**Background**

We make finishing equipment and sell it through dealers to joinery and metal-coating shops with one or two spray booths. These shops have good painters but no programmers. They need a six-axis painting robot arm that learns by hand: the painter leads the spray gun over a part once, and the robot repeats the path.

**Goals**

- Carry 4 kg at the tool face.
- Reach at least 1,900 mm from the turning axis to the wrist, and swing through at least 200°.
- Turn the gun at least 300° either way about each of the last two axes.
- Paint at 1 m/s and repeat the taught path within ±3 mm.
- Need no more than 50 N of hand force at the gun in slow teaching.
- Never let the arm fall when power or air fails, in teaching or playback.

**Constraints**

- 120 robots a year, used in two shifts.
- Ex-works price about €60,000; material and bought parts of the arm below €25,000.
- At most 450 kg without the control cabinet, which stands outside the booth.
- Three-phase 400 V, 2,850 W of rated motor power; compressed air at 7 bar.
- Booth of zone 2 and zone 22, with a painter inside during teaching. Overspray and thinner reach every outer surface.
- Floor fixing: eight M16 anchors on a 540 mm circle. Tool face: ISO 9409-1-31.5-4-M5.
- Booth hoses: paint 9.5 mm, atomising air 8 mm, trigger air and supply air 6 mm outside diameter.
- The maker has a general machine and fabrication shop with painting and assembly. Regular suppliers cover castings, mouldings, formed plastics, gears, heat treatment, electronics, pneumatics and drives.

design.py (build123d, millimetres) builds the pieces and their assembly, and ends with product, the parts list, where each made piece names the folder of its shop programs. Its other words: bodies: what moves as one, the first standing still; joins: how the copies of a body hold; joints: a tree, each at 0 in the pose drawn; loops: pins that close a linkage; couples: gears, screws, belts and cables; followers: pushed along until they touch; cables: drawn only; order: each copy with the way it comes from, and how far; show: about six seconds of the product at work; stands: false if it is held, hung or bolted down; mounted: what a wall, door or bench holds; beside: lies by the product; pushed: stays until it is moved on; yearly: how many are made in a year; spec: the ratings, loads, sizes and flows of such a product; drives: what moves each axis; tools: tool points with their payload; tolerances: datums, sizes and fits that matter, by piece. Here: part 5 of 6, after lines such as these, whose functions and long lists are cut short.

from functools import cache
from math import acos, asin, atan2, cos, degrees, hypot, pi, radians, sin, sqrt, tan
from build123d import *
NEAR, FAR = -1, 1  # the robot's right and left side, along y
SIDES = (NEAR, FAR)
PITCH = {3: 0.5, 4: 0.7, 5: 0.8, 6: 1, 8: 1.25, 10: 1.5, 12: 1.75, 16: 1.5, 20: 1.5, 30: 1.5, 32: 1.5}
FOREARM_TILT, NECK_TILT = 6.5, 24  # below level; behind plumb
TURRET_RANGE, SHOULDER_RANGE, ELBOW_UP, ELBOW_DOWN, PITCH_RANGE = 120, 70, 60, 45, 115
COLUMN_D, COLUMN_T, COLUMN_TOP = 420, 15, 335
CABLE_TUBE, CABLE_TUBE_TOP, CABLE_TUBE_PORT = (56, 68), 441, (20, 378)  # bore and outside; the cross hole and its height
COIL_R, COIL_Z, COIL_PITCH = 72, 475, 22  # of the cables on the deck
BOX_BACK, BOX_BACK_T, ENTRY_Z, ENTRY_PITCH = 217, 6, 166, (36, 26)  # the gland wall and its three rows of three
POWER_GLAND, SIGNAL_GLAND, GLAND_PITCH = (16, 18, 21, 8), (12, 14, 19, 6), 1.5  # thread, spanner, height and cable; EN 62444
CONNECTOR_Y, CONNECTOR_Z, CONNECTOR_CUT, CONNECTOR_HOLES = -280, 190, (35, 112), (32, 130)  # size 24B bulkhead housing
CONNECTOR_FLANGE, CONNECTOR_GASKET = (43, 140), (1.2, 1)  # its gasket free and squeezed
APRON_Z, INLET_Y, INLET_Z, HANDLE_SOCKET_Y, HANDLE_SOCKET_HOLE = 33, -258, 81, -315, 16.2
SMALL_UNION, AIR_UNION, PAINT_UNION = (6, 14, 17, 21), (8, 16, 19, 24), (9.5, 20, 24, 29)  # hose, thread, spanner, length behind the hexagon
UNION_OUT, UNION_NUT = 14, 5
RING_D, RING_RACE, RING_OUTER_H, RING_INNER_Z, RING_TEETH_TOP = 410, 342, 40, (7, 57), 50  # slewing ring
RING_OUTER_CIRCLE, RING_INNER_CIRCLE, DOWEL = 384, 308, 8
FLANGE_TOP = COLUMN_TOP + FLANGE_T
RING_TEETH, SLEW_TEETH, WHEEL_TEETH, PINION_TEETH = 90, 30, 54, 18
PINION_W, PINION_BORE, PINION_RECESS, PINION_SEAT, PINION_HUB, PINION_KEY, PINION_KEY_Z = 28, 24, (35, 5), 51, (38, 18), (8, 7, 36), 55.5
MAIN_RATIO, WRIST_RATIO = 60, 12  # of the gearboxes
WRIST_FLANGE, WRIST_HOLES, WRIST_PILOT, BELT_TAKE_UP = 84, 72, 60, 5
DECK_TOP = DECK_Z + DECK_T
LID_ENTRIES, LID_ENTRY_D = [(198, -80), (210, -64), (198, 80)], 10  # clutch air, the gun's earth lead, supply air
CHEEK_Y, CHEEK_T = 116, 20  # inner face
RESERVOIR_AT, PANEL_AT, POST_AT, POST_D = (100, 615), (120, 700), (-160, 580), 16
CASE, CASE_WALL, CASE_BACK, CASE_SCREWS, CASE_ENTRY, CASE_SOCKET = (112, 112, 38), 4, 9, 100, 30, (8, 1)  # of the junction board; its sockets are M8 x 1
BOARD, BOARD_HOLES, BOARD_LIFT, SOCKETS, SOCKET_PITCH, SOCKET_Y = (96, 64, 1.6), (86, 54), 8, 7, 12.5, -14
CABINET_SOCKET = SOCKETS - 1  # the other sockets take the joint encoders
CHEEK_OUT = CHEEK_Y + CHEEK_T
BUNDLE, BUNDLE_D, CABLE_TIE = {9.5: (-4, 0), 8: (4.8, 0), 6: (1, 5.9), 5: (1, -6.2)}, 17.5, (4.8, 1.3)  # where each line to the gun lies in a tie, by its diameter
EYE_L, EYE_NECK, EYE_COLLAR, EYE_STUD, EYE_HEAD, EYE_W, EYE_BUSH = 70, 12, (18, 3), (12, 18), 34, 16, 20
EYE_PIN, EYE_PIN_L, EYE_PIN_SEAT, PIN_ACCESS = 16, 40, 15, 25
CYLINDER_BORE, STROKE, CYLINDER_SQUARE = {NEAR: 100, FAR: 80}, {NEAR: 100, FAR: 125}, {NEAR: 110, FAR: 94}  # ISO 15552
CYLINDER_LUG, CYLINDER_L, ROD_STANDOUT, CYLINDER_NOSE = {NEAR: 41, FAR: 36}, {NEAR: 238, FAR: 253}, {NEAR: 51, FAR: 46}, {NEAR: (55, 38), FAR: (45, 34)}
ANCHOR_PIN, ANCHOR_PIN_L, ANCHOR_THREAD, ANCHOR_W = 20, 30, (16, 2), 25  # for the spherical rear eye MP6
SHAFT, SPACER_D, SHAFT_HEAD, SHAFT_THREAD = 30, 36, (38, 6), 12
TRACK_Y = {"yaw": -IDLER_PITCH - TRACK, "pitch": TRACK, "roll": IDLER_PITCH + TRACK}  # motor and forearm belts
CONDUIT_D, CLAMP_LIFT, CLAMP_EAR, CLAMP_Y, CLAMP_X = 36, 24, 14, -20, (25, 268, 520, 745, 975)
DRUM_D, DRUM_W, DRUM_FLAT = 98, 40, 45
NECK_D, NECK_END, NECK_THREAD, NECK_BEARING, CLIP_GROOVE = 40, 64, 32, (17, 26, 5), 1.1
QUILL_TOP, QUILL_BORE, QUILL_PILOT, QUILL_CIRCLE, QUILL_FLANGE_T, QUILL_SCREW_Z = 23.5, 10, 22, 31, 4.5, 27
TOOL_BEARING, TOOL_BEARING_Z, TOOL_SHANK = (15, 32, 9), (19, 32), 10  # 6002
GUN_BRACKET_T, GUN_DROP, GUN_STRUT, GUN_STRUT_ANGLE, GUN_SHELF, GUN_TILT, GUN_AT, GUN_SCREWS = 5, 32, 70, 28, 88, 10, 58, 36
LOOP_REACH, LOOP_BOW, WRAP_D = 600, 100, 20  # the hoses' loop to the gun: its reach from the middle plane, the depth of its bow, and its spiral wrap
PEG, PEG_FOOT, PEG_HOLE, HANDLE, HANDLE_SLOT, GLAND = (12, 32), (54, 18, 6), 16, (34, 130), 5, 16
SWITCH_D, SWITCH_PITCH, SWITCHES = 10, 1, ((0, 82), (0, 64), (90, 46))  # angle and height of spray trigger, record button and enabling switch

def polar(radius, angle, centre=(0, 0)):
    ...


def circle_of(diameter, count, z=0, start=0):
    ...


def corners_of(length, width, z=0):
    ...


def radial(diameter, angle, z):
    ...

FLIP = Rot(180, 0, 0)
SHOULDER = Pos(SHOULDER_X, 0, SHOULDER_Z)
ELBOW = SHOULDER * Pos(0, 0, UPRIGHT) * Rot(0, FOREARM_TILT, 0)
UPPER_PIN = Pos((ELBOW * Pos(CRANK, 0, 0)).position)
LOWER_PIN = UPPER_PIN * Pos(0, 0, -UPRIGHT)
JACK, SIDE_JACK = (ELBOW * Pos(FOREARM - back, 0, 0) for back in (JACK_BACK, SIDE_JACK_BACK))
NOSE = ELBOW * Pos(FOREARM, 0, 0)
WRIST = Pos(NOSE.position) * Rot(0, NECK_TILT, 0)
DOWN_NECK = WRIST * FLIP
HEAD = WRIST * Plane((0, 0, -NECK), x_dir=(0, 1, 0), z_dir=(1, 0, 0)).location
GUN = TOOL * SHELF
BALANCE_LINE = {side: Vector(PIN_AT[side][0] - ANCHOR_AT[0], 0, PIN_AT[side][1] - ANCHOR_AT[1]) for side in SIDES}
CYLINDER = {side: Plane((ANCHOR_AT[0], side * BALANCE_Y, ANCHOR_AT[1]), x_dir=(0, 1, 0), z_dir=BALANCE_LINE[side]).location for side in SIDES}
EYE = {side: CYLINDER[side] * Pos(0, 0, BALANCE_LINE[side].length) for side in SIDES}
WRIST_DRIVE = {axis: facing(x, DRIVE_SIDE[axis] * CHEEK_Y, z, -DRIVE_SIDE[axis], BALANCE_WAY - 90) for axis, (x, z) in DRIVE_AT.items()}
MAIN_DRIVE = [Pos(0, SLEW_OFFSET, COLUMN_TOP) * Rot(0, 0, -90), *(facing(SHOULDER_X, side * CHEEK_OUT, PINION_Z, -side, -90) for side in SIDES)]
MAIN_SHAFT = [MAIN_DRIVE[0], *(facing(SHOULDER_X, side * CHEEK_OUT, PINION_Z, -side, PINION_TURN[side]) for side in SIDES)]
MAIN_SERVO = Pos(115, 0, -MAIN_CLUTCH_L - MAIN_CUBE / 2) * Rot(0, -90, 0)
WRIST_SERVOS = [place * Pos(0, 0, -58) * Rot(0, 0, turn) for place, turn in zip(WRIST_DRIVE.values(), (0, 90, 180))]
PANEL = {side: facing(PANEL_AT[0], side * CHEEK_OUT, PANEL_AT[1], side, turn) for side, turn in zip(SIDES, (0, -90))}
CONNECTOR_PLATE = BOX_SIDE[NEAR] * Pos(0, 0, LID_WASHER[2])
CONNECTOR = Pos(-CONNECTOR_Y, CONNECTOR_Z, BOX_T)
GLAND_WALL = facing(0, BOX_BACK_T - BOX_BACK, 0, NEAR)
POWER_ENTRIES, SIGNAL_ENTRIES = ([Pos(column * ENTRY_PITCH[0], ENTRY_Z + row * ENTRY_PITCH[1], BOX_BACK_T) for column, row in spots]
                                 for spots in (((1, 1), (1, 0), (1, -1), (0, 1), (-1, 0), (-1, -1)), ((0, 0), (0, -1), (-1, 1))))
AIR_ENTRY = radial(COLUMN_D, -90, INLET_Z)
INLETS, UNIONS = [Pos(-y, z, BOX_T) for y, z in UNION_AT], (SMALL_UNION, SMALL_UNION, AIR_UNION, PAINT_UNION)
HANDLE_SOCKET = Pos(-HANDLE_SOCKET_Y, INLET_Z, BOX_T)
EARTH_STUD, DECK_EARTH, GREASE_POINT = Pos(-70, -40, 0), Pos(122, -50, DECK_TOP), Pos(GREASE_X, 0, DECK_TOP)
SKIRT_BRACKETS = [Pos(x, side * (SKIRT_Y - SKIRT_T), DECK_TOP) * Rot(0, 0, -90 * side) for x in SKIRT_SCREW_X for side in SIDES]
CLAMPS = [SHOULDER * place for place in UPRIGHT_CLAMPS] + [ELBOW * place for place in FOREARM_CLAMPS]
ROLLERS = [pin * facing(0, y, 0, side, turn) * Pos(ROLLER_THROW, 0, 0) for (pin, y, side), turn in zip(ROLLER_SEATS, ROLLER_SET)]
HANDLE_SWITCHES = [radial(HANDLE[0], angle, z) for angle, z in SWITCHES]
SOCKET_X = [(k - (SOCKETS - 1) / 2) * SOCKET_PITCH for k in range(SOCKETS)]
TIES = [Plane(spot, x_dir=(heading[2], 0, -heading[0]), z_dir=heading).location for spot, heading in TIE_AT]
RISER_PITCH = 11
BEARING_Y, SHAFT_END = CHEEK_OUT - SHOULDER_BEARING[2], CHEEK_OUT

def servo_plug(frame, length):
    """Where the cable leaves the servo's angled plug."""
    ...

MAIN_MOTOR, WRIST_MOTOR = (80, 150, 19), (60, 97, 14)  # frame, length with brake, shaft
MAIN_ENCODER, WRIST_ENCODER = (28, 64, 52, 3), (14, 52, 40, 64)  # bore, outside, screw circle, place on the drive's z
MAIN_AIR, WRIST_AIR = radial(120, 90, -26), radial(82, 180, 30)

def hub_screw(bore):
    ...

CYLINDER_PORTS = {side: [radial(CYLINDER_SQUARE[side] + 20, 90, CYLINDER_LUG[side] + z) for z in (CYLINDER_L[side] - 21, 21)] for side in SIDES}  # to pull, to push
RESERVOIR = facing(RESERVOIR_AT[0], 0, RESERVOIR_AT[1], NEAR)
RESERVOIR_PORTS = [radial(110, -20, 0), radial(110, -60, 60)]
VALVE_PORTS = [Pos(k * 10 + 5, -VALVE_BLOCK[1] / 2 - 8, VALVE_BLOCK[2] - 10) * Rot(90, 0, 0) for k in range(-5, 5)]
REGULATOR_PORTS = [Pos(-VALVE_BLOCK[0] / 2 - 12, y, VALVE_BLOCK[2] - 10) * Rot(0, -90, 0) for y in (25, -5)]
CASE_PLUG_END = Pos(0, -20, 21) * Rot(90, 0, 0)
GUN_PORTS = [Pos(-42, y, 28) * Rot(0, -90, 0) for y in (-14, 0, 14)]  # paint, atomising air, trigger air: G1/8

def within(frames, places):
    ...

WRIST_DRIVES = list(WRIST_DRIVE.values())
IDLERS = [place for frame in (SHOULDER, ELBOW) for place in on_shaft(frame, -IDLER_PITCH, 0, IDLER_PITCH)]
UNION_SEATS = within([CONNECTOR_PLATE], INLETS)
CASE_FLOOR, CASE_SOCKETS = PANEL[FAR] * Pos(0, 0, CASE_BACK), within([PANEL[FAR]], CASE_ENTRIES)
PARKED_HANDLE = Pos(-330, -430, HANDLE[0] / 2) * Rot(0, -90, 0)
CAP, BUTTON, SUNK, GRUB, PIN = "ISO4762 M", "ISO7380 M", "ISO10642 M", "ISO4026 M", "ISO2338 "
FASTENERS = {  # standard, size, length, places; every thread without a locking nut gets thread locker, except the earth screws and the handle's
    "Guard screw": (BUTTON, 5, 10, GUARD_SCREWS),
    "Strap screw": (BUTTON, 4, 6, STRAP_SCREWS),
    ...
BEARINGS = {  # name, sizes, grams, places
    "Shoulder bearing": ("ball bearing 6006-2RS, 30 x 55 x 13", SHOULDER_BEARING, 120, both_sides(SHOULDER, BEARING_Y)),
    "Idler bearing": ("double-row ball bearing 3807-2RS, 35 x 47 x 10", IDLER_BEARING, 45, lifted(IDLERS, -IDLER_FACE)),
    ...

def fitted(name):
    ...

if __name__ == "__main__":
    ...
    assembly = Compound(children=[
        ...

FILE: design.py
        *fitted("Quill screw"),  # Quill screw
        *fitted("Mitre screw"),  # Mitre screw
        *fitted("Tool gear screw"),  # Tool gear screw
        *fitted("Grease plug"),  # Grease plug
        *fitted("Head cap screw"),  # Head cap screw
        *fitted("Tool screw"),  # Tool screw
        *fitted("Tool dowel"),  # Tool dowel
        *fitted("Gun screw"),  # Gun screw
    ])


# The product

ALUMINIUM, SHEET_ALUMINIUM, STEEL, SHEET_STEEL, GEAR_STEEL, SHAFT_STEEL, STAINLESS = (
    "aluminium 6061-T6", "aluminium 5052-H32", "mild steel S235", "steel DC01", "alloy steel 42CrMo4", "steel C45", "stainless steel 420")
BLACK, WHITE, GRAPHITE = "#17171a paint", "#eeeeea paint", "#2b2c33 paint"
MADE = [
    (STEEL, BLACK, ["Floor plate", "Column", "Base flange", "Guard strap", "Box hood", "Box side", "Box frame", "Box back", "Connector plate", "Deck", "Right cheek", "Left cheek"]),
    (SHEET_STEEL, BLACK, ["Guard ring", "Hatch cover", "Wheel hood"]),
    (SHEET_STEEL, WHITE, ["Front skirt", "Rear skirt", "Skirt lid"]),
    (STEEL, WHITE, ["Lid lug"]),
    (STEEL, "zinc steel", ["Skirt bracket", "Cover bracket", "Slew stop", "Nip guard"]),
    ("PP", "#eeeeea plastic", ["Right cover", "Left cover"]),
    (GEAR_STEEL, "blackened steel", ["Slew pinion", "Arm pinion", "Drive wheel", "Shoulder shaft", "Elbow shaft", "Spindle"]),
    ("hardened shaft steel", "ground steel", ["Wrist axle"]),
    (SHAFT_STEEL, "blackened steel", ["Pinion washer", "Balance eye", "Idler spacer", "Wall spacer", "Hub spacer", "Crank spacer", "Cheek spacer", "Eye spacer", "Rod pivot",
                                      "Upright roller pin", "Forearm roller pin", "Long axle spacer", "Short axle spacer", "Idler sleeve", "Sleeve collar", "Anchor spacer",
                                      "Tool spacer", "Fold stop", "Slew mesh ring", "Arm mesh ring", "Collar bush"]),
    (STEEL, "ground steel", ["Elbow shim"]),
    (STAINLESS, "stainless steel", ["Quill", "Tool flange", "Handle peg", "Gun pilot"]),
    (ALUMINIUM, "aluminium", ["Cover post", "Shoulder cap", "Board case", "Idler", "Belt roller", "Roller eccentric", "Roller hanger", "Jack pulley", "Jack pin", "Jack spacer", "Side pulley", "Pitch pulley",
                              "Belt flange", "Forearm tie", "Wrist housing", "Wrist drum", "Head cap", "Cable tube", "Pitch stop", "Nip guard spacer", "Side jack pulley", "Side jack spacer", "Jack flange"]),
    (SHEET_ALUMINIUM, "aluminium", ["Case lid"]),
    ("stainless steel 304", "stainless steel", ["Wear strip", "Idler flange"]),
    (ALUMINIUM, BLACK, ["Upright tube", "Shoulder hub", "Shoulder collar", "Elbow boss", "Elbow hub", "Elbow cap", "Wrist cap", "Wrist neck", "Teaching handle"]),
    (ALUMINIUM, GRAPHITE, ["Push rod", "Rod boss", "Rod socket", "Forearm rail", "Wrist head"]),
    ("aluminium 7075-T6", BLACK, ["Crank"]),
    (SHEET_ALUMINIUM, GRAPHITE, ["Access plate", "Forearm side", "Forearm top", "Forearm bottom", "Gun bracket"]),
    (SHEET_ALUMINIUM, BLACK, ["Back cover"]),
    ("foam", "black rubber", ["Case gasket", "Box gasket"]),
    ("FR4", "green plastic", ["Junction board"]),
]
GRADES = {  # as the stock is ordered
    "PP": "permanently static-dissipative white PP, surface resistance 1E6 to 1E9 ohm, IEC 60079-0",
    "foam": "closed-cell EPDM sponge, 35 to 65 kPa at 25 percent, ASTM D1056 2A2",
    "hardened shaft steel": "Cf53 precision shafting, induction-hardened to 60 HRC and ground to h6",
}
EX = "Ex 3G 3D"  # every electric part suits zones 2 and 22
MAIN_GEARMOTOR = f"AC servo gearmotor 400 V 750 W, 2.39 Nm, 5000 rpm at most, {EX}, 24 V spring brake, encoder and thermal protector, right-angle planetary gearbox {MAIN_RATIO}:1"
WRIST_GEARMOTOR = f"AC servo gearmotor 400 V 200 W, 0.64 Nm, 6000 rpm at most, {EX}, 24 V spring brake, encoder and thermal protector, planetary gearbox {WRIST_RATIO}:1"
MAIN_CLUTCH = "flanged tooth clutch 200 Nm, spring-engaged, air-released, hardened output shaft in two taper rollers for 7 kN at 65 mm"
WRIST_CLUTCH = "flanged tooth clutch 10 Nm, spring-engaged, air-released"
MAIN_SENSOR, WRIST_SENSOR = (f"through-hole multi-turn absolute encoder, 17 bit, 5 V, RS-485, IP65, {EX}, bore {size[0]}" for size in (MAIN_ENCODER, WRIST_ENCODER))
SLEWING_RING = "sealed four-point slewing bearing 410 x 57, with 90 inner teeth of module 3"
AIR_CYLINDER = {side: f"low-friction ISO 15552 air cylinder {bore} x {STROKE[side]}, rod tapped M12, spherical rear eye MP6, hose-burst valve and silencer, {0.6 * pi * bore ** 2 / 4:.0f} N at 6 bar"
                for side, bore in CYLINDER_BORE.items()}
ROD_END = "maintenance-free spherical rod eye ISO 12240-4, bore 12, stud M12"
CASE_PLUGS = {"Encoder": "4 poles, A-coded", "Supply": "5 poles, B-coded"}
UP, DOWN, RIGHT, LEFT, FRONT, BACK = (0, 0, 1), (0, 0, -1), (0, -1, 0), (0, 1, 0), (1, 0, 0), (-1, 0, 0)
OUTWARD = (RIGHT, LEFT)
WRIST_AXES = list(TRACK_Y)
MAIN_AXES = ["turret", "shoulder", "elbow"]


def point(place, *offset):
    return tuple(round(v, 3) for v in (place * Pos(*(offset or (0, 0, 0)))).position)


def way(place, *local):
    return tuple(round(v, 6) for v in ((place * Pos(*(local or UP))).position - place.position).normalized())


def threads(size, depth, places, male=False, pitch=None):
    return [{"male": male, "d": size, "pitch": pitch or PITCH[size], "from": point(place), "to": point(place, 0, 0, -depth)} for place in places]


def bought(name, material, finish, grams, *thread_lists, **more):
    return {"bought": name, "material": material, "finish": finish, "grams": grams, "threads": sum(thread_lists, []), **more}


def each(name, first, last=None):
    """Copies 1 to first, or first to last."""
    return [f"{name}-{k}" for k in (range(first, last + 1) if last else range(1, first + 1))]


def nth(k, *names):
    return [f"{name}-{k}" for name in names]


def every(*names):
    return [copy for name in names for copy in each(name, len(FASTENERS[name][3]))]


def pairs(*names):
    return nth(1, *names) + nth(2, *names)


pieces = {
    **{name: {"folder": name.lower().replace(" ", "_"), "material": material, "finish": finish, **({"grade": GRADES[material]} if material in GRADES else {})}
       for material, finish, names in MADE for name in names},
    **{name: {"bought": f"{standard}{size}x{length}", "finish": "zinc steel" if standard == BUTTON and size < 10 else "blackened steel"} for name, (standard, size, length, _) in FASTENERS.items()},
    **{f"{name} {ring}": bought(title, "bearing steel", "ground steel", grams / 2) for name, (title, _, grams, _) in BEARINGS.items() for ring in ("inner", "outer")},
    "Connector": bought(f"heavy-duty connector, size 24B bulkhead housing with modular insert, 500 V 10 A, IP65, {EX}", "aluminium", "grey paint", 320),
    "Connector gasket": bought("flange gasket for a size 24B bulkhead housing", "rubber NBR", "black rubber", 3),
    **{name: bought(f"nickel-plated brass cable gland M{size} x {GLAND_PITCH} with O-ring, for {span} mm cable, IP68, {EX}", "brass", "nickel", grams, threads(size, BOX_BACK_T, [Pos()], True, GLAND_PITCH))
       for name, size, span, grams in (("Power gland", POWER_GLAND[0], "5 to 9", 26), ("Small gland", SIGNAL_GLAND[0], "3 to 6.5", 15))},
    **{name: bought(f"push-in bulkhead union M{size} x 1, for {hose} mm hose at both ends, 10 bar, {seals} seals", "stainless steel 316", "stainless steel", grams, threads(size, length - 3, [Pos()], True, 1))
       for name, (hose, size, _, length), seals, grams in (("Bulkhead fitting", SMALL_UNION, "FKM", 28), ("Air union", AIR_UNION, "FKM", 38), ("Paint union", PAINT_UNION, "FFKM", 68))},
    **{name: bought(f"bulkhead nut M{size} x 1", "stainless steel 316", "stainless steel", grams, threads(size, UNION_NUT, [Pos(0, 0, UNION_NUT)], pitch=1))
       for name, size, grams in (("Bulkhead nut", SMALL_UNION[1], 4), ("Air union nut", AIR_UNION[1], 4.5), ("Paint union nut", PAINT_UNION[1], 7.5))},
    "Handle socket": bought("M12 panel feed-through, socket to plug, 8 poles, A-coded, 2 A, IP67, marked light blue for Ex ia circuits only", "brass", "nickel", 26,
                            threads(16, 15, [Pos()], True), threads(12, 9, [Pos(0, 0, 4)], pitch=1)),
    "Socket nut": bought("panel nut M16 x 1.5", "brass", "nickel", 2.8, threads(16, 3, [Pos(0, 0, 3)])),
    "Handle plug": bought("straight M12 plug, 8 poles, A-coded, 2 A", "PA6", "black plastic", 22, threads(12, 8.5, [Pos()], True, 1)),
    "Handle gland": {"bought": f"GLAND M{GLAND}", "finish": "black plastic"},
    "Slewing outer ring": bought(SLEWING_RING, "bearing steel", "ground steel", 11800),
    "Slewing inner ring": bought(SLEWING_RING, "bearing steel", "ground steel", 13200, threads(12, 26, circle_of(RING_INNER_CIRCLE, 10, RING_INNER_Z[1]))),
    "Stop pin": bought("hardened dowel pin ISO 8734, 20 x 80", "hardened steel", "ground steel", 197),
    "Arm stop": bought("hardened dowel pin ISO 8734, 20 x 45", "hardened steel", "ground steel", 111),
    "Slew buffer": bought("cellular polyurethane block buffer 22 x 44 x 60, with a steel bush in its foot", "rubber", "black rubber", 40),
    "Arm buffer": bought("hollow polyurethane spring 20 x 40 x 25, 95 Shore A", "rubber", "black rubber", 28),
    "Fold buffer": bought("hollow polyurethane spring 16 x 36 x 15, 95 Shore A", "rubber", "black rubber", 15),
    "Pitch buffer": bought("polyurethane stop buffer 20 x 15 with steel stud M6 x 10", "rubber", "black rubber", 11, threads(6, 10, [Pos()], True)),
    "Grease nipple": bought("grease nipple DIN 71412 A, M8", "steel", "zinc steel", 4, threads(8, 5.5, [Pos()], True)),
    "Main servo": bought(MAIN_GEARMOTOR, "aluminium", "black paint", 2300),
    "Main rotor": bought(MAIN_GEARMOTOR, "steel", "steel", 1100),
    "Main gearbox": bought(MAIN_GEARMOTOR, "steel", "grey paint", 5200),
    "Main gearbox shaft": bought(MAIN_GEARMOTOR, "steel", "steel", 600),
    "Main clutch": bought(MAIN_CLUTCH, "steel", "zinc steel", 2100, threads(3, 8, circle_of(MAIN_ENCODER[2], 2, MAIN_ENCODER[3], 90))),
    "Main clutch shaft": bought(MAIN_CLUTCH, "steel", "steel", 1700, threads(6, 18, [Pos(0, 0, PINION_SEAT + PINION_W - PINION_RECESS[1] - 0.3)])),
    "Main encoder": bought(MAIN_SENSOR, "aluminium", "blue paint", 60),
    "Main encoder hub": bought(MAIN_SENSOR, "steel", "steel", 55, threads(3, 5, [hub_screw(MAIN_ENCODER[0])])),
    "Wrist servo": bought(WRIST_GEARMOTOR, "aluminium", "black paint", 650),
    "Wrist rotor": bought(WRIST_GEARMOTOR, "steel", "steel", 300),
    "Wrist gearbox": bought(WRIST_GEARMOTOR, "steel", "grey paint", 850),
    "Wrist gearbox shaft": bought(WRIST_GEARMOTOR, "steel", "steel", 200),
    "Wrist clutch": bought(WRIST_CLUTCH, "steel", "zinc steel", 1100, threads(5, 10, corners_of(WRIST_HOLES, WRIST_HOLES, 10)), threads(3, 8, circle_of(WRIST_ENCODER[2], 2, WRIST_ENCODER[3], 90))),
    "Wrist clutch shaft": bought(WRIST_CLUTCH, "steel", "steel", 650),
    "Wrist encoder": bought(WRIST_SENSOR, "aluminium", "blue paint", 45),
    "Wrist encoder hub": bought(WRIST_SENSOR, "steel", "steel", 33, threads(3, 5, [hub_screw(WRIST_ENCODER[0])])),
    "Pinion key": bought("parallel key DIN 6885 B 8 x 7 x 36", "steel C45", "steel", 15.8),
    "Wrist key": bought("parallel key DIN 6885 B 4 x 4 x 12", "steel C45", "steel", 1.5),
    "Air reservoir": bought("air reservoir 1 litre, 16 bar, with a check valve in its inlet", "stainless steel", "stainless steel", 1100, threads(8, 14, [Pos(0, 0, CHEEK_Y), FLIP * Pos(0, 0, CHEEK_Y)])),
    "Valve block": bought(f"valve block, {EX}: two high-relief precision regulators G1/4, each with a pressure switch, and a monitored double safety valve for the clutches, 2 x 24 V 2 W",
                          "aluminium", "aluminium", 1200),
    "Cable grip": bought("slit multi-cable clamp grommet with strain relief, for a 56 mm hole", "rubber NBR", "black rubber", 32),
    **{f"{name} socket": bought(f"M8 panel socket, {poles}, 3 A, IP67, {EX}, with O-ring and a lead to a latching JST XA plug", "brass", "nickel", 6, threads(8, 8, [Pos()], True, 1), threads(8, 6, [Pos(0, 0, 9)], True, 1))
       for name, poles in CASE_PLUGS.items()},
    **{f"{name} plug": bought(f"angled M8 plug, {poles}, 3 A, IP67, {EX}, screw-locked", "PA6", "black plastic", 5, threads(8, 7, [Pos(0, 0, 10)], pitch=1)) for name, poles in CASE_PLUGS.items()},
    "Skirt grommet": bought("cable grommet 6 x 10", "rubber NBR", "black rubber", 0.5),
    "Standoff": bought("hexagon standoff M3 x 8, male and female", "brass", "brass", 1.5, threads(3, 5, [Pos()], True), threads(3, 6, [Pos(0, 0, BOARD_LIFT)])),
    "Motor pulley": bought("timing pulley AT5, 24 teeth, 10 mm belt, bore 14", "aluminium", "aluminium", 40, threads(5, 6, [radial(26, 0, 11)])),
    **{name: bought(f"endless antistatic steel-corded polyurethane timing belt AT5, 10 -0.2 wide, {length} long, for 700 N", "rubber", "black rubber", 0.033 * length, flexible=True)
       for name, length in (("Long motor belt", 980), ("Short motor belt", 780), ("Upright belt", 1930), ("Long forearm belt", 2515), ("Short forearm belt", 2385), ("Jack belt", 500), ("Side belt", 630))},
    "Large balance cylinder": bought(AIR_CYLINDER[NEAR], "aluminium", "anodised aluminium", 3900),
    "Large piston rod": bought(AIR_CYLINDER[NEAR], "chromed steel C45", "chrome", 1400, threads(EYE_STUD[0], EYE_STUD[1] + 3, [Pos()])),
    "Balance cylinder": bought(AIR_CYLINDER[FAR], "aluminium", "anodised aluminium", 3100),
    "Piston rod": bought(AIR_CYLINDER[FAR], "chromed steel C45", "chrome", 1130, threads(EYE_STUD[0], EYE_STUD[1] + 3, [Pos()])),
    "Eye bush": bought("sintered bronze bush 16 x 20 x 16", "sintered bronze", "bronze", 12),
    "Spindle bush": bought("wrapped composite bush 8 x 10 x 8", "mild steel strip with sintered bronze and PTFE lining", "tin-plated steel", 1.7),
    "Balance pin": bought("low-head shoulder screw 16 x 40, M12 x 11", "steel 12.9", "blackened steel", 88, threads(12, 11, [Pos(0, 0, -EYE_PIN_L)], True)),
    "Anchor pin": bought("shoulder screw 20 x 30, M16", "steel 12.9", "blackened steel", 175, threads(ANCHOR_THREAD[0], 22, [Pos(0, 0, -ANCHOR_PIN_L)], True, ANCHOR_THREAD[1])),
    "Crank pin": bought("shoulder screw 12 x 35, M10", "steel 12.9", "zinc steel", 52, threads(10, 13, [Pos(0, 0, -35)], True)),
    "Rod pin": bought("shoulder screw 12 x 15, M10", "steel 12.9", "blackened steel", 38, threads(10, 15, [Pos(0, 0, -15)], True)),
    "Crank nut": {"bought": "ISO7040 M10"},
    "Clamp nut": {"bought": "ISO10511 M4"},
    "Lid washer": bought("spacer washer 4.3 x 8 x 2", "stainless steel", "stainless steel", 0.6),
    "Skirt washer": {"bought": "ISO7089 M6"},
    **{name: bought("wide washer ISO 7093 M5", "stainless steel", "stainless steel", 1.5) for name in ("Cover washer", "Tool washer")},
    "Mitre washer": bought("wide washer 3.2 x 12 x 1", "stainless steel", "stainless steel", 0.8),
    "Jam nut": {"bought": "ISO4035 M12"},
    "Locknut": bought("self-locking shaft nut KM6, M30 x 1.5", "steel", "steel", 43, threads(SHAFT, 7, [Pos(0, 0, 7)])),
    "Shoulder seal": bought("shaft seal 36 x 47 x 6", "rubber NBR", "black rubber", 8),
    "Rod end": bought(ROD_END, "zinc steel", "zinc steel", 59, threads(12, 33, [Pos(0, 0, 54)], True)),
    "Rod end ball": bought(ROD_END, "bearing steel", "chrome", 26),
    "Conduit clamp": bought("conduit clamp for 36 mm conduit", "PA6", "black plastic", 16),
    "Cable tie": bought("black UV-stabilised nylon cable tie 4.8 wide, 220 N, closed round a 17.5 bundle and cropped", "PA6", "black plastic", 0.7),
    # Stock mitre gears with hardened teeth and soft hubs, which their supplier turns, bores and broaches to order
    "Yaw mitre gear": bought("hardened mitre gear, module 1.5, 28 teeth, keyed hub ground to 30 h5, bore 21 N6", "hardened steel", "steel", 110),
    "Roll mitre gear": bought("hardened mitre gear, module 1.5, 20 teeth, keyed hub ground to 30 h5, bore 21 N6", "hardened steel", "steel", 100),
    "Quill mitre gear": bought("hardened mitre gear, module 1.5, 28 teeth, hexagon bore 15", "hardened steel", "steel", 60, threads(4, 6.5, [radial(28, 0, QUILL_SCREW_Z)])),
    "Spindle mitre gear": bought("hardened mitre gear, module 1.5, 20 teeth, D-bore 8", "hardened steel", "steel", 25),

    "Tool mitre gear": bought("hardened mitre gear, module 1.5, 20 teeth, D-bore 10", "hardened steel", "steel", 21),
    "Needle bearing": bought("sealed drawn cup needle bearing HK1516-2RS, 15 x 21 x 16", "bearing steel", "ground steel", 15),
    "Quill circlip": bought("external circlip DIN 471 17 x 1", "spring steel", "blackened steel", 0.8, flexible=True),
    "Roller circlip": bought("round wire snap ring DIN 7993 A30, on a shaft 30, wire 2", "spring steel", "blackened steel", 2.2, flexible=True),
    "Flange seal": bought("rotary shaft seal DIN 3760, 20 x 35 x 7, with PTFE lip", "PTFE", "white plastic", 9),
    "Spray gun": bought("automatic air spray gun on its manifold, G1/8, 7 bar", "aluminium", "#3b3f5c paint", 950, threads(6, 16, [place * FLIP for place in circle_of(GUN_SCREWS, 2)])),
    "Handle screw": bought("knurled thumb screw DIN 653 M5 x 16", "stainless steel", "stainless steel", 12, threads(5, 16, [Pos(0, 0, 16)], True)),
    "Handle button": bought("sealed screw-in push button M10 x 1, gold contacts, for an Ex ia circuit of 8 V 8 mA", "PA6", "blue plastic", 4, threads(SWITCH_D, 12, [Pos()], True, SWITCH_PITCH)),
    "Enabling switch": bought("sealed three-position enabling switch M10 x 1, two gold contacts, for Ex ia circuits of 8 V 8 mA", "PA6", "black plastic", 6, threads(SWITCH_D, 12, [Pos()], True, SWITCH_PITCH)),
}
pieces["Shoulder shaft"]["threads"] = threads(SHAFT, SHAFT_THREAD + 1, [Pos(0, 0, SHAFT_END + SHAFT_THREAD)], True)
pieces["Wrist neck"]["threads"] = threads(NECK_THREAD, 10, [Pos(0, 0, DRUM_FLAT - 3)], True)
pieces["Wrist drum"]["threads"] = threads(NECK_THREAD, 13, [Pos(0, 0, -DRUM_FLAT) * FLIP])
pieces["Balance eye"]["threads"] = threads(EYE_STUD[0], EYE_STUD[1] - 3, [Pos(0, 0, -EYE_L - 3)], True)
pieces["Cover post"]["threads"] = threads(8, 13, [Pos(0, 0, -3)], True)
pieces["Right cheek"]["threads"] = threads(8, CHEEK_T, [Pos(*POST_AT, CHEEK_T)])
pieces["Left cheek"]["threads"] = threads(8, CHEEK_T, [Pos(*POST_AT, 0)])

TENSIONER = ("Roller eccentric", "Roller bearing inner", "Roller circlip", "Eccentric set screw")
SIDE_GEAR = ("Side pulley", "Needle bearing", "Wrist key", "Drum bearing inner", "Pulley bearing outer")
bodies = {
    "base": [],
    "turret": [*nth(1, "Slewing inner ring", "Deck", "Grease nipple", "Right cheek", "Left cheek", "Front skirt", "Rear skirt", "Skirt lid", "Right cover", "Left cover", "Air reservoir", "Valve block",
                    "Board case", "Case gasket", "Case lid", "Junction board", "Supply socket", "Supply plug", "Short motor belt", "Stop pin"),
               *pairs("Cover bracket", "Cover post", "Long motor belt", "Shoulder bearing outer", "Shoulder seal", "Shoulder cap", "Skirt washer", "Arm mesh ring", "Nip guard", "Wheel hood"),
               *each("Encoder socket", CABINET_SOCKET), *each("Encoder plug", CABINET_SOCKET), *each("Cover washer", 8), *each("Cable tie", len(TIES)), *each("Nip guard spacer", 4), *each("Lid lug", 4),
               *each("Skirt bracket", len(SKIRT_BRACKETS)), *each("Standoff", 4), *each("Skirt grommet", 3), *each("Lid washer", 4), *each("Arm stop", 4), *each("Arm buffer", 4),
               *pairs("Anchor spacer", "Anchor pin"), "Earth screw-2", *each("Main drive screw", 5, 12), *each("Encoder screw", 3, 12),
               *(copy for k in (2, 3) for copy in nth(k, "Main servo", "Main gearbox", "Main clutch", "Main encoder")),
               *(copy for k in (1, 2, 3) for copy in nth(k, "Wrist servo", "Wrist gearbox", "Wrist clutch", "Wrist encoder")),
               *every("Deck dowel", "Deck screw", "Cheek screw", "Bracket screw", "Skirt screw", "Front skirt screw", "Cover screw", "Wrist drive screw", "Shoulder cap screw", "Reservoir screw",
                      "Valve screw", "Case screw", "Board screw", "Lid screw", "Nip guard screw", "Hood screw")],
    "upright": [*nth(1, "Upright tube", "Shoulder hub", "Shoulder collar", "Access plate", "Wear strip", "Upright roller pin", "Shoulder shaft", "Locknut", "Drive wheel", "Hub spacer",
                     "Crank spacer", "Eye spacer", "Balance pin", "Idler sleeve", "Sleeve collar", "Back cover", "Fold stop", "Fold buffer", "Collar bush", "Roller screw"),
                *pairs("Elbow boss", "Cheek spacer", "Shoulder bearing inner", "Crank bearing inner", "Elbow bearing outer", "Idler spacer", "Wheel dowel", "Conduit clamp", "Clamp screw"),
                *each("Idler bearing inner", 3), *each("Upright belt", 3), *each("Wheel screw", 6), *every("Access screw", "Strip screw", "Back cover screw", "Fold stop screw"),
                *(copy for k in (1, 2, 3) for copy in nth(k, *TENSIONER))],
    "forearm": [*nth(1, "Forearm top", "Forearm bottom", "Forearm tie", "Forearm roller pin", "Elbow shaft", "Wrist axle", "Long forearm belt"),
                *pairs("Forearm side", "Forearm rail", "Elbow hub", "Elbow cap", "Elbow bearing inner", "Elbow shim", "Rod bearing inner", "Rod pin", "Rod pivot", "Wrist housing",
                       "Short forearm belt", "Jack belt", "Side belt", "Jack pin", "Jack spacer", "Side jack spacer", "Wall spacer", "Roller hanger", "Pitch stop", "Pitch buffer",
                       "Long axle spacer", "Short axle spacer", "Pulley bearing inner", "Wrist cap", "Axle screw"),
                *each("Idler bearing inner", 4, 6), *each("Idler spacer", 3, 4), *nth(2, "Idler sleeve", "Sleeve collar"), *each("Jack bearing inner", 6),
                *(copy for k in (4, 5, 6) for copy in nth(k, *TENSIONER)), *every("Hanger pin screw", "Hanger screw", "Pitch stop screw"),
                *each("Conduit clamp", 3, 7), *each("Clamp nut", 5), *every("Clamp bolt", "Elbow hub screw", "Elbow cap screw", "Pivot screw", "Rail screw", "Jack screw", "Housing screw")],
    "crank": [*nth(1, "Crank", "Crank pin", "Crank nut", "Rod end ball"), *nth(2, "Drive wheel", "Eye spacer", "Balance pin"), *pairs("Crank bearing outer"), *each("Wheel screw", 7, 12), *each("Wheel dowel", 3, 4)],
    "rod": [*nth(1, "Push rod", "Rod socket", "Rod end", "Jam nut"), *pairs("Rod boss", "Rod bearing outer")],
    "drum": [*nth(1, "Wrist drum", "Wrist neck"), "Grease plug-2", *pairs("Pitch pulley", "Drum bearing outer", "Neck bearing outer"), *every("Drum screw", "Drum dowel")],
    "head": [*nth(1, "Wrist head", "Head cap", "Quill", "Quill mitre gear", "Quill circlip", "Spindle bush", "Spindle bearing outer", "Flange seal", "Grease plug"),
             *pairs("Neck bearing inner", "Tool bearing outer"), *every("Quill set screw", "Quill screw", "Head cap screw")],
    "tool": [*nth(1, "Tool flange", "Tool mitre gear", "Tool washer", "Tool spacer", "Gun bracket", "Gun pilot", "Spray gun", "Handle peg"), *pairs("Tool bearing inner"),
             *every("Tool gear screw", "Tool screw", "Tool dowel", "Gun screw")],
    "spindle": [*nth(1, "Spindle", "Spindle bearing inner"), *pairs("Spindle mitre gear", "Mitre washer", "Mitre screw")],
    "yaw gear": ["Yaw mitre gear-1", *nth(1, *SIDE_GEAR)],
    "roll gear": ["Roll mitre gear-1", *nth(2, *SIDE_GEAR)],
    "pitch jack": ["Jack pulley-1", "Belt flange-3", *each("Jack flange", 3, 4), *each("Jack bearing outer", 5, 6)],
    **{f"{axis} jack": [*nth(k, "Side jack pulley", "Belt flange", "Jack flange", "Jack bearing outer"), f"Jack bearing outer-{k + 2}"] for k, axis in enumerate(("yaw", "roll"), 1)},
}
PINIONS = ["Slew pinion-1", "Arm pinion-1", "Arm pinion-2"]
# Gearbox shaft and clutch shaft turn as one in playback; for teaching, air parts them
for k, (axis, wrist_axis) in enumerate(zip(MAIN_AXES, WRIST_AXES), 1):
    bodies[f"{axis} pinion"] = [PINIONS[k - 1], *nth(k, "Main gearbox shaft", "Main clutch shaft", "Main encoder hub", "Encoder set screw", "Pinion key", "Pinion washer", "Pinion screw")]
    bodies[f"{axis} rotor"] = nth(k, "Main rotor")
    bodies[f"{wrist_axis} pulley"] = nth(k, "Motor pulley", "Pulley set screw", "Wrist gearbox shaft", "Wrist clutch shaft", "Wrist encoder hub") + nth(k + 3, "Encoder set screw")
    bodies[f"{wrist_axis} rotor"] = nth(k, "Wrist rotor")
    bodies[f"{wrist_axis} shoulder idler"] = nth(k, "Idler", "Idler bearing outer") + each("Idler flange", 2 * k - 1, 2 * k)
    bodies[f"{wrist_axis} elbow idler"] = nth(k + 3, "Idler", "Idler bearing outer") + each("Idler flange", 2 * k + 5, 2 * k + 6)
    bodies[f"{wrist_axis} upright roller"] = nth(k, "Belt roller", "Roller bearing outer")
    bodies[f"{wrist_axis} forearm roller"] = nth(k + 3, "Belt roller", "Roller bearing outer")
BALANCERS = [nth(1, "Large balance cylinder", "Large piston rod"), nth(1, "Balance cylinder", "Piston rod")]
for k, (axis, (barrel, piston)) in enumerate(zip(MAIN_AXES[1:], BALANCERS), 1):
    bodies[f"{axis} cylinder"] = [barrel]
    bodies[f"{axis} piston"] = [piston, *nth(k, "Balance eye", "Eye bush")]

CHEEKS = ["Right cheek-1", "Left cheek-1"]
SIDE_MITRES = ["Yaw mitre gear-1", "Roll mitre gear-1"]
MESH_RING_COPIES = ["Slew mesh ring-1", *pairs("Arm mesh ring")]
WELDS = {  # MAG on steel, TIG on aluminium
    "Column-1": nth(1, "Floor plate", "Base flange", "Box hood"), "Box hood-1": nth(1, "Box side", "Box frame", "Box back"), "Box back-1": nth(1, "Box side", "Box frame"), "Guard ring-1": ["Guard strap-1"],
    "Skirt lid-1": ["Rear skirt-1", *each("Lid lug", 4)], "Upright tube-1": [*nth(1, "Shoulder hub", "Shoulder collar"), *pairs("Elbow boss")],
    "Push rod-1": ["Rod socket-1", *pairs("Rod boss")], "Forearm top-1": pairs("Forearm side"), "Forearm bottom-1": pairs("Forearm rail"),
}
PRESSED = {
    "Base flange-1": ["Cable tube-1"], "Cable tube-1": ["Cable grip-1"], "Deck-1": ["Stop pin-1"],
    "Slewing outer ring-1": pairs("Ring dowel"), "Slewing inner ring-1": pairs("Deck dowel"),
    "Drive wheel-1": ["Hub spacer-1"], "Drive wheel-2": pairs("Crank bearing outer"), **{pulley: held for pulley, *held in (bodies[f"{axis} jack"] for axis in WRIST_AXES)},
    "Shoulder hub-1": pairs("Wheel dowel"), "Crank-1": each("Wheel dowel", 3, 4), "Gun bracket-1": ["Gun pilot-1"], "Fold stop-1": ["Fold buffer-1"],
    "Wrist drum-1": pairs("Drum dowel"), "Wrist neck-1": pairs("Neck bearing outer"), "Quill-1": nth(1, "Spindle bush", "Spindle bearing outer"),
    "Head cap-1": [*pairs("Tool bearing outer"), "Flange seal-1"], "Tool flange-1": ["Tool dowel-1"],
    **{f"Idler-{k}": nth(k, "Idler bearing outer") for k in range(1, 7)},
    **{f"Belt roller-{k}": nth(k, "Roller bearing outer") for k in range(1, 7)},
    **{f"{seat}-{k}": nth(k, part) for k in (1, 2) for seat, part in (
        ("Balance eye", "Eye bush"), ("Elbow boss", "Elbow bearing outer"), ("Rod boss", "Rod bearing outer"), ("Idler sleeve", "Sleeve collar"),
        ("Pitch pulley", "Drum bearing outer"), ("Side pulley", "Pulley bearing outer"))},
    **{f"Main clutch shaft-{k}": [gear] for k, gear in enumerate(PINIONS, 1)},
    **{CHEEKS[k - 1]: [*nth(k, "Shoulder bearing outer", "Shoulder seal"), *each("Arm stop", 2 * k - 1, 2 * k), *each("Deck dowel", 2 * k + 1, 2 * k + 2)] for k in (1, 2)},
    **{f"Arm stop-{k}": nth(k, "Arm buffer") for k in range(1, 5)},
    **{SIDE_MITRES[k - 1]: nth(k, "Needle bearing", "Side pulley") for k in (1, 2)},
}
GLUED = {  # the gears with a retaining compound, which heat lets go
    **{f"Idler-{k}": each("Idler flange", 2 * k - 1, 2 * k) for k in range(1, 7)},
    "Box frame-1": ["Box gasket-1"],  # self-adhesive
    "Quill-1": ["Quill mitre gear-1"], "Spindle-1": pairs("Spindle mitre gear"), "Tool flange-1": ["Tool mitre gear-1"],
}
CLIPPED = {"Quill-1": ["Quill circlip-1"], **{f"Roller eccentric-{k}": nth(k, "Roller circlip") for k in range(1, 7)}}
joins = [[copy, seat, kind] for kind, table in (("weld", WELDS), ("press", PRESSED), ("glue", GLUED), ("snap", CLIPPED)) for seat, held in table.items() for copy in held]


def hinge(name, on, place, axis=LEFT, moves=None, **more):
    return {"name": name, "type": "hinge", "on": on, "moves": moves or name, "at": point(place), "axis": axis, **more}


def meshing(follows, drive, *between, **more):
    return {"follows": follows, "drive": drive, "between": list(between), **more}


NECK_ANGLE = 90 + NECK_TILT - FOREARM_TILT  # below the forearm's line
joints = [
    hinge("turret", "base", Pos(0, 0, FLANGE_TOP + 23), UP, range=[-TURRET_RANGE, TURRET_RANGE]),
    hinge("shoulder", "turret", SHOULDER, moves="upright", range=[-SHOULDER_RANGE, SHOULDER_RANGE]),
    hinge("elbow", "upright", ELBOW, moves="forearm", range=[-ELBOW_UP - FOREARM_TILT, ELBOW_DOWN - FOREARM_TILT]),  # the crank's stops also limit the sum of axes 2 and 3
    hinge("pitch", "forearm", WRIST, moves="drum", range=[-PITCH_RANGE - NECK_ANGLE, PITCH_RANGE - NECK_ANGLE]),
    hinge("yaw", "drum", DOWN_NECK * Pos(0, 0, DRUM_FLAT), way(WRIST), "head", range=[-360, 360]),  # the controller keeps the gun off the forearm where axes 4 and 5 would bring them together
    hinge("roll", "head", HEAD * Pos(0, 0, TOOL_BEARING_Z[1]), way(HEAD), "tool", range=[-360, 360]),
    hinge("crank", "turret", SHOULDER),
    hinge("rod", "forearm", UPPER_PIN),
    hinge("spindle", "head", DOWN_NECK * Pos(0, 0, DRUM_FLAT), way(WRIST)),
    hinge("yaw gear", "drum", WRIST), hinge("roll gear", "drum", WRIST),
]
loops = [{"between": ["rod", "crank"], "at": point(LOWER_PIN), "axis": LEFT, "type": "ball"}]
couples = [
    meshing("turret pinion", "turret", PINIONS[0], "Slewing inner ring-1", ratio=RING_TEETH / SLEW_TEETH),
    meshing("shoulder pinion", "shoulder", PINIONS[1], "Drive wheel-1", ratio=-WHEEL_TEETH / PINION_TEETH),
    meshing("elbow pinion", "crank", PINIONS[2], "Drive wheel-2", ratio=-WHEEL_TEETH / PINION_TEETH),
    *(meshing("pitch jack", "pitch", "Jack pulley-1", f"Pitch pulley-{k}", belt=f"Jack belt-{k}") for k in (1, 2)),
    *(meshing(f"{axis} jack", f"{axis} gear", *nth(k, "Side jack pulley", "Side pulley"), belt=f"Side belt-{k}") for k, axis in enumerate(("yaw", "roll"), 1)),
    meshing("yaw gear", "yaw", SIDE_MITRES[0], "Quill mitre gear-1", ratio=-1),
    meshing("spindle", "roll", "Spindle mitre gear-2", "Tool mitre gear-1", ratio=-1),
]
BELT_RUNS = {"yaw": (SIDE_JACK, "Side jack pulley-1", "Short forearm belt-1", "Long motor belt-1"), "pitch": (JACK, "Jack pulley-1", "Long forearm belt-1", "Short motor belt-1"),
             "roll": (SIDE_JACK, "Side jack pulley-2", "Short forearm belt-2", "Long motor belt-2")}
for k, (axis, drive) in enumerate(zip(MAIN_AXES, MAIN_DRIVE), 1):
    carrier = "base" if axis == "turret" else "turret"
    joints += [hinge(f"{axis} pinion", carrier, drive, UP if axis == "turret" else LEFT), hinge(f"{axis} rotor", carrier, drive * MAIN_SERVO, way(drive * MAIN_SERVO))]
    couples.append(meshing(f"{axis} rotor", f"{axis} pinion", *nth(k, "Main rotor", "Main gearbox shaft"), ratio=MAIN_RATIO, unit=True))
# Each belt is coupled as if the arm stood still; shoulder and elbow add their turns to it, and the controller takes them off
for k, (axis, (jack, pulley, forearm_belt, motor_belt)) in enumerate(BELT_RUNS.items(), 1):
    joints += [hinge(f"{axis} jack", "forearm", jack * Pos(0, TRACK_Y[axis], 0)), hinge(f"{axis} elbow idler", "forearm", IDLERS[k + 2]), hinge(f"{axis} shoulder idler", "upright", IDLERS[k - 1]),
               hinge(f"{axis} upright roller", "upright", ROLLERS[k - 1]), hinge(f"{axis} forearm roller", "forearm", ROLLERS[k + 2]),
               hinge(f"{axis} pulley", "turret", WRIST_DRIVE[axis]), hinge(f"{axis} rotor", "turret", WRIST_SERVOS[k - 1])]
    couples += [meshing(f"{axis} elbow idler", f"{axis} jack", f"Idler-{k + 3}", pulley, belt=forearm_belt),
                meshing(f"{axis} shoulder idler", f"{axis} elbow idler", f"Idler-{k}", f"Idler-{k + 3}", belt=f"Upright belt-{k}"),
                meshing(f"{axis} forearm roller", f"{axis} elbow idler", *nth(k + 3, "Belt roller", "Idler"), belt=forearm_belt, crossed=True),
                meshing(f"{axis} upright roller", f"{axis} shoulder idler", *nth(k, "Belt roller", "Idler"), belt=f"Upright belt-{k}", crossed=True),
                meshing(f"{axis} pulley", f"{axis} shoulder idler", *nth(k, "Motor pulley", "Idler"), belt=motor_belt),
                meshing(f"{axis} rotor", f"{axis} pulley", *nth(k, "Wrist rotor", "Wrist gearbox shaft"), ratio=WRIST_RATIO, unit=True)]
for side, axis, link in zip(SIDES, MAIN_AXES[1:], ("upright", "crank")):
    drawn_out = BALANCE_LINE[side].length - CYLINDER_LUG[side] - CYLINDER_L[side] - ROD_STANDOUT[side] - EYE_L
    joints += [hinge(f"{axis} cylinder", "turret", CYLINDER[side]),
               {**hinge(f"{axis} piston", f"{axis} cylinder", CYLINDER[side] * Pos(0, 0, CYLINDER_L[side]), way(CYLINDER[side]), range=[-drawn_out, STROKE[side] - drawn_out]), "type": "slide"}]
    loops.append({"between": [f"{axis} piston", link], "at": point(EYE[side]), "axis": LEFT})


def run(body, radius, *corners):
    """A cable's points on one body: straight between the corners, and round each on that radius."""
    spots = [Vector(corner) for corner in corners]
    ways = [(b - a).normalized() for a, b in zip(spots, spots[1:])]
    points = [(spots[0], ways[0])]
    for spot, into, onward in zip(spots[1:], ways, ways[1:]):
        reach = radius * tan(radians(into.get_angle(onward)) / 2)
        points += [(spot - into * reach, into), (spot + onward * reach, onward)]
    return [[body, tuple(spot), tuple(heading)] for spot, heading in points + [(spots[-1], ways[-1])]]


def coil(x, y, to_right):
    """From the grip in a loose turn and a half above the deck, which winds up and opens as axis 1 turns, so that no cable is twisted or pulled."""
    radius, level, last = COIL_R - 0.7 * y, COIL_Z - 0.3 * x, 585 if to_right else 675
    return [["base", (x + 30, y, level), FRONT],
            *(["base" if angle < 300 else "turret", (*polar(radius, angle), level + COIL_PITCH * (angle - 45) / 360), (*polar(1, angle + 90), 0)]
              for angle in (*range(45, 226, 45), *range(405, last + 1, 45)))]


def cable(d, finish, base=(), turret=(), before=()):
    below, above = (run(body, 3.3 * d, *corners) if corners else [] for body, corners in (("base", base), ("turret", turret)))
    return {"d": d, "finish": finish, "through": [*before, *below, *(coil(*base[-1][:2], turret[0][1] < 0) if base and turret else []), *above]}


def lead(place, length):
    """Straight into a plug or port."""
    return [point(place, 0, 0, length), point(place)]


def out_of_box(gland):
    """From the connector through a gland and the column's window."""
    x, _, z = point(gland)
    row = CONNECTOR_Y - x / 4
    return [(BEHIND_PLATE, row, z), (x, row, z), (x, -178, z)]


def riser(side, k, start):
    """Past the first servo and up the cable tube."""
    x, y, z = 52 * side, (k - 1.5) * RISER_PITCH, 176 - 12 * k
    return [*start, (x, -90, z), (x, y, z), (x, y, 288), (RISER_PITCH * side, y, 321), (RISER_PITCH * side, y, GRIP_TOP)]


def above_deck(side, window_x, z, reach=CHEEK_OUT + CASE_ENTRY):
    """From the coil out through a cheek's window."""
    return [*([(0, -82, z), (window_x, -82, z)] if side == NEAR else [(COIL_R, 0, z), (window_x, 70, z)]), (window_x, side * reach, z)]


def through_lid(k, low, high):
    return [(*LID_ENTRIES[k], low), (*LID_ENTRIES[k], high)]


def to_socket(k):
    """Up in front of the reservoir, and round the left cheek's edge to a plug of the board's case."""
    (x, y, z), lane = point(CASE_SOCKETS[k] * CASE_PLUG_END), 64 + 6 * k
    return [(150, lane, 548), (x, lane, 615), (x, lane, z), (x, y, z)]


def pigtail(k):
    """From a socket of the case to the board."""
    return [point(CASE_SOCKETS[k], 0, 0, -8), point(PANEL[FAR], SOCKET_X[k], SOCKET_Y, CASE_ENTRY), point(CASE_FLOOR, SOCKET_X[k], SOCKET_Y, BOARD_LIFT + BOARD[2])]


def to_valve(k, drop=25):
    return lead(PANEL[NEAR] * VALVE_PORTS[k], drop)


def window(side, x, z, y=80):
    return [(x, side * y, z), (x, side * (CHEEK_OUT + CASE_ENTRY), z)]


def shifted(points, *offset):
    return [[body, tuple(Vector(spot) + Vector(offset)), heading] for body, spot, heading in points]


def over_cover(d):
    """Through the ties."""
    return [["turret", point(tie, *BUNDLE[d], 0), way(tie)] for tie in TIES]


def in_wrap(d):
    """Along the loop to the gun, bundled as in the ties."""
    return [[body, point(Plane(spot, x_dir=Vector(heading).cross(Vector(FRONT)).cross(Vector(heading)), z_dir=heading).location, *BUNDLE[d], 0), heading] for body, spot, heading in ROUND_WRIST]


MAIN_PLUGS = within(MAIN_DRIVE, [MAIN_SERVO * servo_plug(*MAIN_MOTOR[:2])])
WRIST_PLUGS = within(WRIST_SERVOS, [servo_plug(*WRIST_MOTOR[:2])])
MAIN_SENSOR_LEADS = within(MAIN_DRIVE, [Pos(MAIN_ENCODER[2] / 2, 0, MAIN_ENCODER[3] + 10)])
WRIST_SENSOR_LEADS = [Pos(point(drive, 0, 0, WRIST_ENCODER[3] + 5)) * radial(WRIST_ENCODER[1], 0, 0) for drive in WRIST_DRIVES]
BALANCE_PORTS = [CYLINDER[side] * CYLINDER_PORTS[side][k] for k, side in enumerate(SIDES)]
OUTBOARD, BEHIND_PLATE, GRIP_TOP = CHEEK_OUT + CASE_ENTRY, point(CONNECTOR_PLATE * CONNECTOR, 0, 0, CONNECTOR_GASKET[1] - 12)[0], CABLE_TUBE_TOP + 3
POWER_LEADS, SIGNAL_LEADS = ([out_of_box(GLAND_WALL * entry) for entry in entries] for entries in (POWER_ENTRIES, SIGNAL_ENTRIES))
AIR_LEAD = [point(UNION_SEATS[0], 0, 0, -SMALL_UNION[3]), (0, INLET_Y, INLET_Z), point(AIR_ENTRY, 0, 0, -40)]
ALONG_TOP = way(CLAMPS[2], *FRONT)
CONDUIT = [["upright", point(CLAMPS[0], -66, 0, CLAMP_LIFT), UP], ["upright", point(CLAMPS[1], 10, 0, CLAMP_LIFT), UP], ["upright", (45, -64, 1580), (-0.6, 0, 0.8)],
           ["forearm", (-52, -60, 1775), UP], ["forearm", (70, CLAMP_Y, 1898), FRONT],
           *(["forearm", point(clamp, x, 0, CLAMP_LIFT), ALONG_TOP] for clamp, x in ((CLAMPS[2], -10), (CLAMPS[4], 0), (CLAMPS[6], 95)))]
SLEW_LOOP = [["base", (-400, -312, 60), (-1, 0, -0.2)], ["base", (-490, -312, 230), (0.45, 0, 1)]]  # hangs free, as slack for axis 1
# A free loop, long enough for a whole turn of axis 5 and of axis 6 together, either way and at any angle of axis 4
ROUND_WRIST = [["forearm", point(NOSE, -145, 60, 70), way(NOSE, 0, 1, -0.05)], ["forearm", point(NOSE, -175, LOOP_REACH - LOOP_BOW, 50), way(NOSE, 0, 1, -0.1)],
               ["forearm", point(NOSE, -150, LOOP_REACH, -45), way(NOSE, 0.3, 0, -1)], ["forearm", point(NOSE, -120, LOOP_REACH - LOOP_BOW, -140), way(NOSE, 0.15, -1, 0)],
               ["tool", point(HEAD, 220, -60, -32), way(HEAD, -1, 0.1, 0.25)], ["tool", point(HEAD, 45, -32, 65), way(HEAD, -0.5, 0.1, 1)]]
SERVO_CABLE, SIGNAL_CABLE, AIR_TUBE, EARTH_LEAD = "orange plastic", "grey plastic", "black plastic", "yellow plastic"
cables = [
    cable(8, SERVO_CABLE, [*POWER_LEADS[0], (95, -135, 192), (95, -153, 290), point(MAIN_PLUGS[0])]),
    cable(8, SERVO_CABLE, riser(1, 0, POWER_LEADS[1]), [*above_deck(NEAR, 52, 525, 181), *lead(MAIN_PLUGS[1], 32)]),
    cable(8, SERVO_CABLE, riser(1, 2, POWER_LEADS[2]), [*above_deck(FAR, 102, 533, 181), (162, 181, 533), *lead(MAIN_PLUGS[2], 30)]),
    cable(7, SERVO_CABLE, riser(-1, 0, POWER_LEADS[3]), [*above_deck(NEAR, 41, 517, 195), (41, -249, 620), (25, -249, 670), *lead(WRIST_PLUGS[0], 40)]),
    cable(7, SERVO_CABLE, riser(-1, 2, POWER_LEADS[4]), [*above_deck(FAR, 52, 527, 200), (52, 249, 590), *lead(WRIST_PLUGS[1], 22)]),
    cable(7, SERVO_CABLE, riser(-1, 3, POWER_LEADS[5]), [*above_deck(FAR, 41, 517, 180), (41, 190, 575), *lead(WRIST_PLUGS[2], 45)]),
    cable(4, SIGNAL_CABLE, riser(-1, 1, SIGNAL_LEADS[0]), [(95, 10, 516), *to_socket(CABINET_SOCKET)]),
    cable(4, SIGNAL_CABLE, [*lead(MAIN_SENSOR_LEADS[0], 30)[::-1], (0, 22, CABLE_TUBE_PORT[1]), (0, 22, GRIP_TOP)], [(85, 20, 516), *to_socket(5)]),
    cable(4, SIGNAL_CABLE, turret=[*lead(MAIN_SENSOR_LEADS[1], 22)[::-1], (165, -101, 806), (165, -101, 620), (122, -60, 548), (122, 70, 548), *to_socket(1)]),
    cable(4, SIGNAL_CABLE, turret=[*lead(MAIN_SENSOR_LEADS[2], 22)[::-1], (165, 101, 806), (197, 101, 775), *lead(CASE_SOCKETS[0] * CASE_PLUG_END, 45)]),
    cable(4, SIGNAL_CABLE, turret=[*lead(WRIST_SENSOR_LEADS[0], 30)[::-1], (64, -47, 552), *to_socket(2)]),
    cable(4, SIGNAL_CABLE, turret=[*lead(WRIST_SENSOR_LEADS[1], 24)[::-1], (46, 47, 556), *to_socket(3)]),
    cable(4, SIGNAL_CABLE, turret=[*lead(WRIST_SENSOR_LEADS[2], 20)[::-1], (40, 60, 548), *to_socket(4)]),
    cable(6, SIGNAL_CABLE, riser(1, 1, SIGNAL_LEADS[1]), [*above_deck(NEAR, 90, 542), *to_valve(7)]),
    cable(6, AIR_TUBE, riser(1, 3, AIR_LEAD),
          [(0, -76, 504), (105, -76, 504), (135, 21, 488), (198, 21, 474), *through_lid(2, 474, 570), *lead(RESERVOIR * RESERVOIR_PORTS[0], 48)]),
    cable(6, AIR_TUBE, turret=[*lead(RESERVOIR * RESERVOIR_PORTS[1], 40)[::-1], *window(NEAR, 104, 520, 90), *to_valve(9)]),
    cable(10, AIR_TUBE, before=[["shoulder cylinder", point(BALANCE_PORTS[0]), way(BALANCE_PORTS[0])], ["turret", (-116, -150, 902), RIGHT]],
          turret=[(-70, -188, 850), *lead(PANEL[NEAR] * REGULATOR_PORTS[0], 45)]),
    cable(10, AIR_TUBE, before=[["elbow cylinder", point(BALANCE_PORTS[1]), way(BALANCE_PORTS[1])]], turret=[(-266, 45, 765), (-266, -OUTBOARD, 765), *lead(PANEL[NEAR] * REGULATOR_PORTS[1], 60)]),
    cable(6, AIR_TUBE, [*lead(MAIN_DRIVE[0] * MAIN_AIR, 25)[::-1], (85, 0, 322), (22, 0, 322), (22, 0, GRIP_TOP)],
          [(0, -90, 496), (100, -90, 496), (135, -15, 486), (198, -15, 474), *through_lid(0, 474, 555), (195, -25, 555), (140, -25, 520), *window(NEAR, 96, 511, 70), *to_valve(8)]),
    cable(4, AIR_TUBE, turret=[*lead(MAIN_DRIVE[1] * MAIN_AIR, 20)[::-1], (28, -146, 760), (28, -146, 622), *to_valve(0)]),
    cable(4, AIR_TUBE, turret=[*lead(MAIN_DRIVE[2] * MAIN_AIR, 44)[::-1], (212, 162, 640), (212, 45, 640), (150, 20, 550), *window(NEAR, 82, 550, 30), *to_valve(6)]),
    cable(4, AIR_TUBE, turret=[*lead(WRIST_DRIVES[0] * WRIST_AIR, 14)[::-1], *window(NEAR, 66, 535, 86), *to_valve(4)]),
    cable(4, AIR_TUBE, turret=[*lead(WRIST_DRIVES[1] * WRIST_AIR, 18)[::-1], *window(NEAR, 58, 544, -70), *to_valve(3)]),
    cable(4, AIR_TUBE, turret=[*lead(WRIST_DRIVES[2] * WRIST_AIR, 14)[::-1], (74, 86, 538), (74, -OUTBOARD - 8, 538), *to_valve(5)]),

    cable(4, EARTH_LEAD, [point(EARTH_STUD, 4, -2, FLANGE_TOP + 3), (0, -65, CABLE_TUBE_PORT[1]), (0, -22, CABLE_TUBE_PORT[1]), (0, -22, GRIP_TOP)], [(0, -96, 500), (70, -96, 490), point(DECK_EARTH, -3, -3, 4)]),
    {"d": CONDUIT_D, "finish": "black rubber", "through": CONDUIT},
    *({"d": d, "finish": "dark grey plastic", "through": [
        ["base", point(union, 0, 0, UNION_OUT), BACK], *shifted(SLEW_LOOP, 0, -offset, 0), *over_cover(d),
        *shifted(CONDUIT, 0, offset, 0), *in_wrap(d), ["tool", point(GUN * port), way(GUN, *FRONT)]]}
      for (d, *_), offset, union, port in zip(UNIONS[::-1], (9, 0, -8), UNION_SEATS[::-1], GUN_PORTS)),
    {"d": 5, "finish": EARTH_LEAD, "through": [
        *run("turret", 17, point(DECK_EARTH, 4, 2, 4), (165, -32, DECK_TOP + 4), *through_lid(1, DECK_TOP + 4, 560)),
        ["turret", (222, -105, 594), (0.15, -0.95, 0.25)], ["turret", (215, -255, 603), (-0.5, -0.85, 0.1)],
        ["turret", (130, -298, 620), (-1, 0, 0.1)], ["turret", (-79, -294, 727), (-0.6, 0, 0.8)], *over_cover(5), *shifted(CONDUIT, 6, 0, -6), *in_wrap(5),
        ["tool", point(GUN, -25, 22, 7), way(GUN, 0.6, -0.8, 0)]]},
    {"d": 5, "finish": "light blue plastic", "through": [
        ["base", point(PARKED_HANDLE, 0, 0, 10), FRONT], ["base", point(PARKED_HANDLE, 0, 0, -30), FRONT],
        ["base", (-220, -375, 45), (0.55, 0.75, 0.35)], ["base", point(CONNECTOR_PLATE * HANDLE_SOCKET, 0, 0, 50), FRONT]]},
    cable(4, EARTH_LEAD, [*SIGNAL_LEADS[2], (-70, -140, 192), point(EARTH_STUD, 0, -100, COLUMN_TOP - 3), point(EARTH_STUD, 0, -5, COLUMN_TOP - 3)]),
    *(cable(3, SIGNAL_CABLE, turret=pigtail(k)) for k in range(SOCKETS)),
    *(cable(1, SIGNAL_CABLE, [point(PARKED_HANDLE * place, 0, 2 * side, -12), point(PARKED_HANDLE * place, 0, 2 * side, -HANDLE[0] / 2), point(PARKED_HANDLE, 0, 0, 10)]) for place in HANDLE_SWITCHES for side in SIDES),
    {"d": WRAP_D, "finish": "light grey plastic", "through": ROUND_WRIST},
]


def put(names, source=None, travel=60, **more):
    return {"put": [names] if isinstance(names, str) else names, **({"from": source, "travel": travel} if source else {}), **more}


def drive_in(name, first=1, last=None):
    """Fasteners, each along its own axis."""
    _, _, length, places = FASTENERS[name]
    steps = {}
    for k in range(first, (last or len(places)) + 1):
        steps.setdefault(way(places[k - 1]), []).append(f"{name}-{k}")
    return [put(names, source, length + 2) for source, names in steps.items()]


def group(name, *steps):
    return {"group": name, "steps": list(steps)}


def bearing(name, k, source, travel=25):
    return put(nth(k, f"{name} inner", f"{name} outer"), source, travel)


def from_sides(*names, travel=40):
    return [put(f"{name}-{k}", source, travel) for name in names for k, source in enumerate(OUTWARD, 1)]


def drive_unit(size, k, place, axis):
    """Clutch, joint encoder and gearmotor."""
    return [put(nth(k, f"{size} clutch", f"{size} clutch shaft")), put(nth(k, f"{size} encoder", f"{size} encoder hub"), way(place), 80),
            *drive_in("Encoder screw", 2 * axis - 1, 2 * axis), *drive_in("Encoder set screw", axis, axis),
            put(nth(k, f"{size} servo", f"{size} rotor", f"{size} gearbox", f"{size} gearbox shaft"), way(place, *DOWN), 40)]


def fit_pinion(k, *onward):
    path = [*moves(MAIN_SHAFT[k - 1], (0, 0, PINION_W + PINION_HUB[1] + 1)), *onward]
    return [put(PINIONS[k - 1], path=path), put(f"Pinion washer-{k}", path=path), *drive_in("Pinion screw", k, k)]
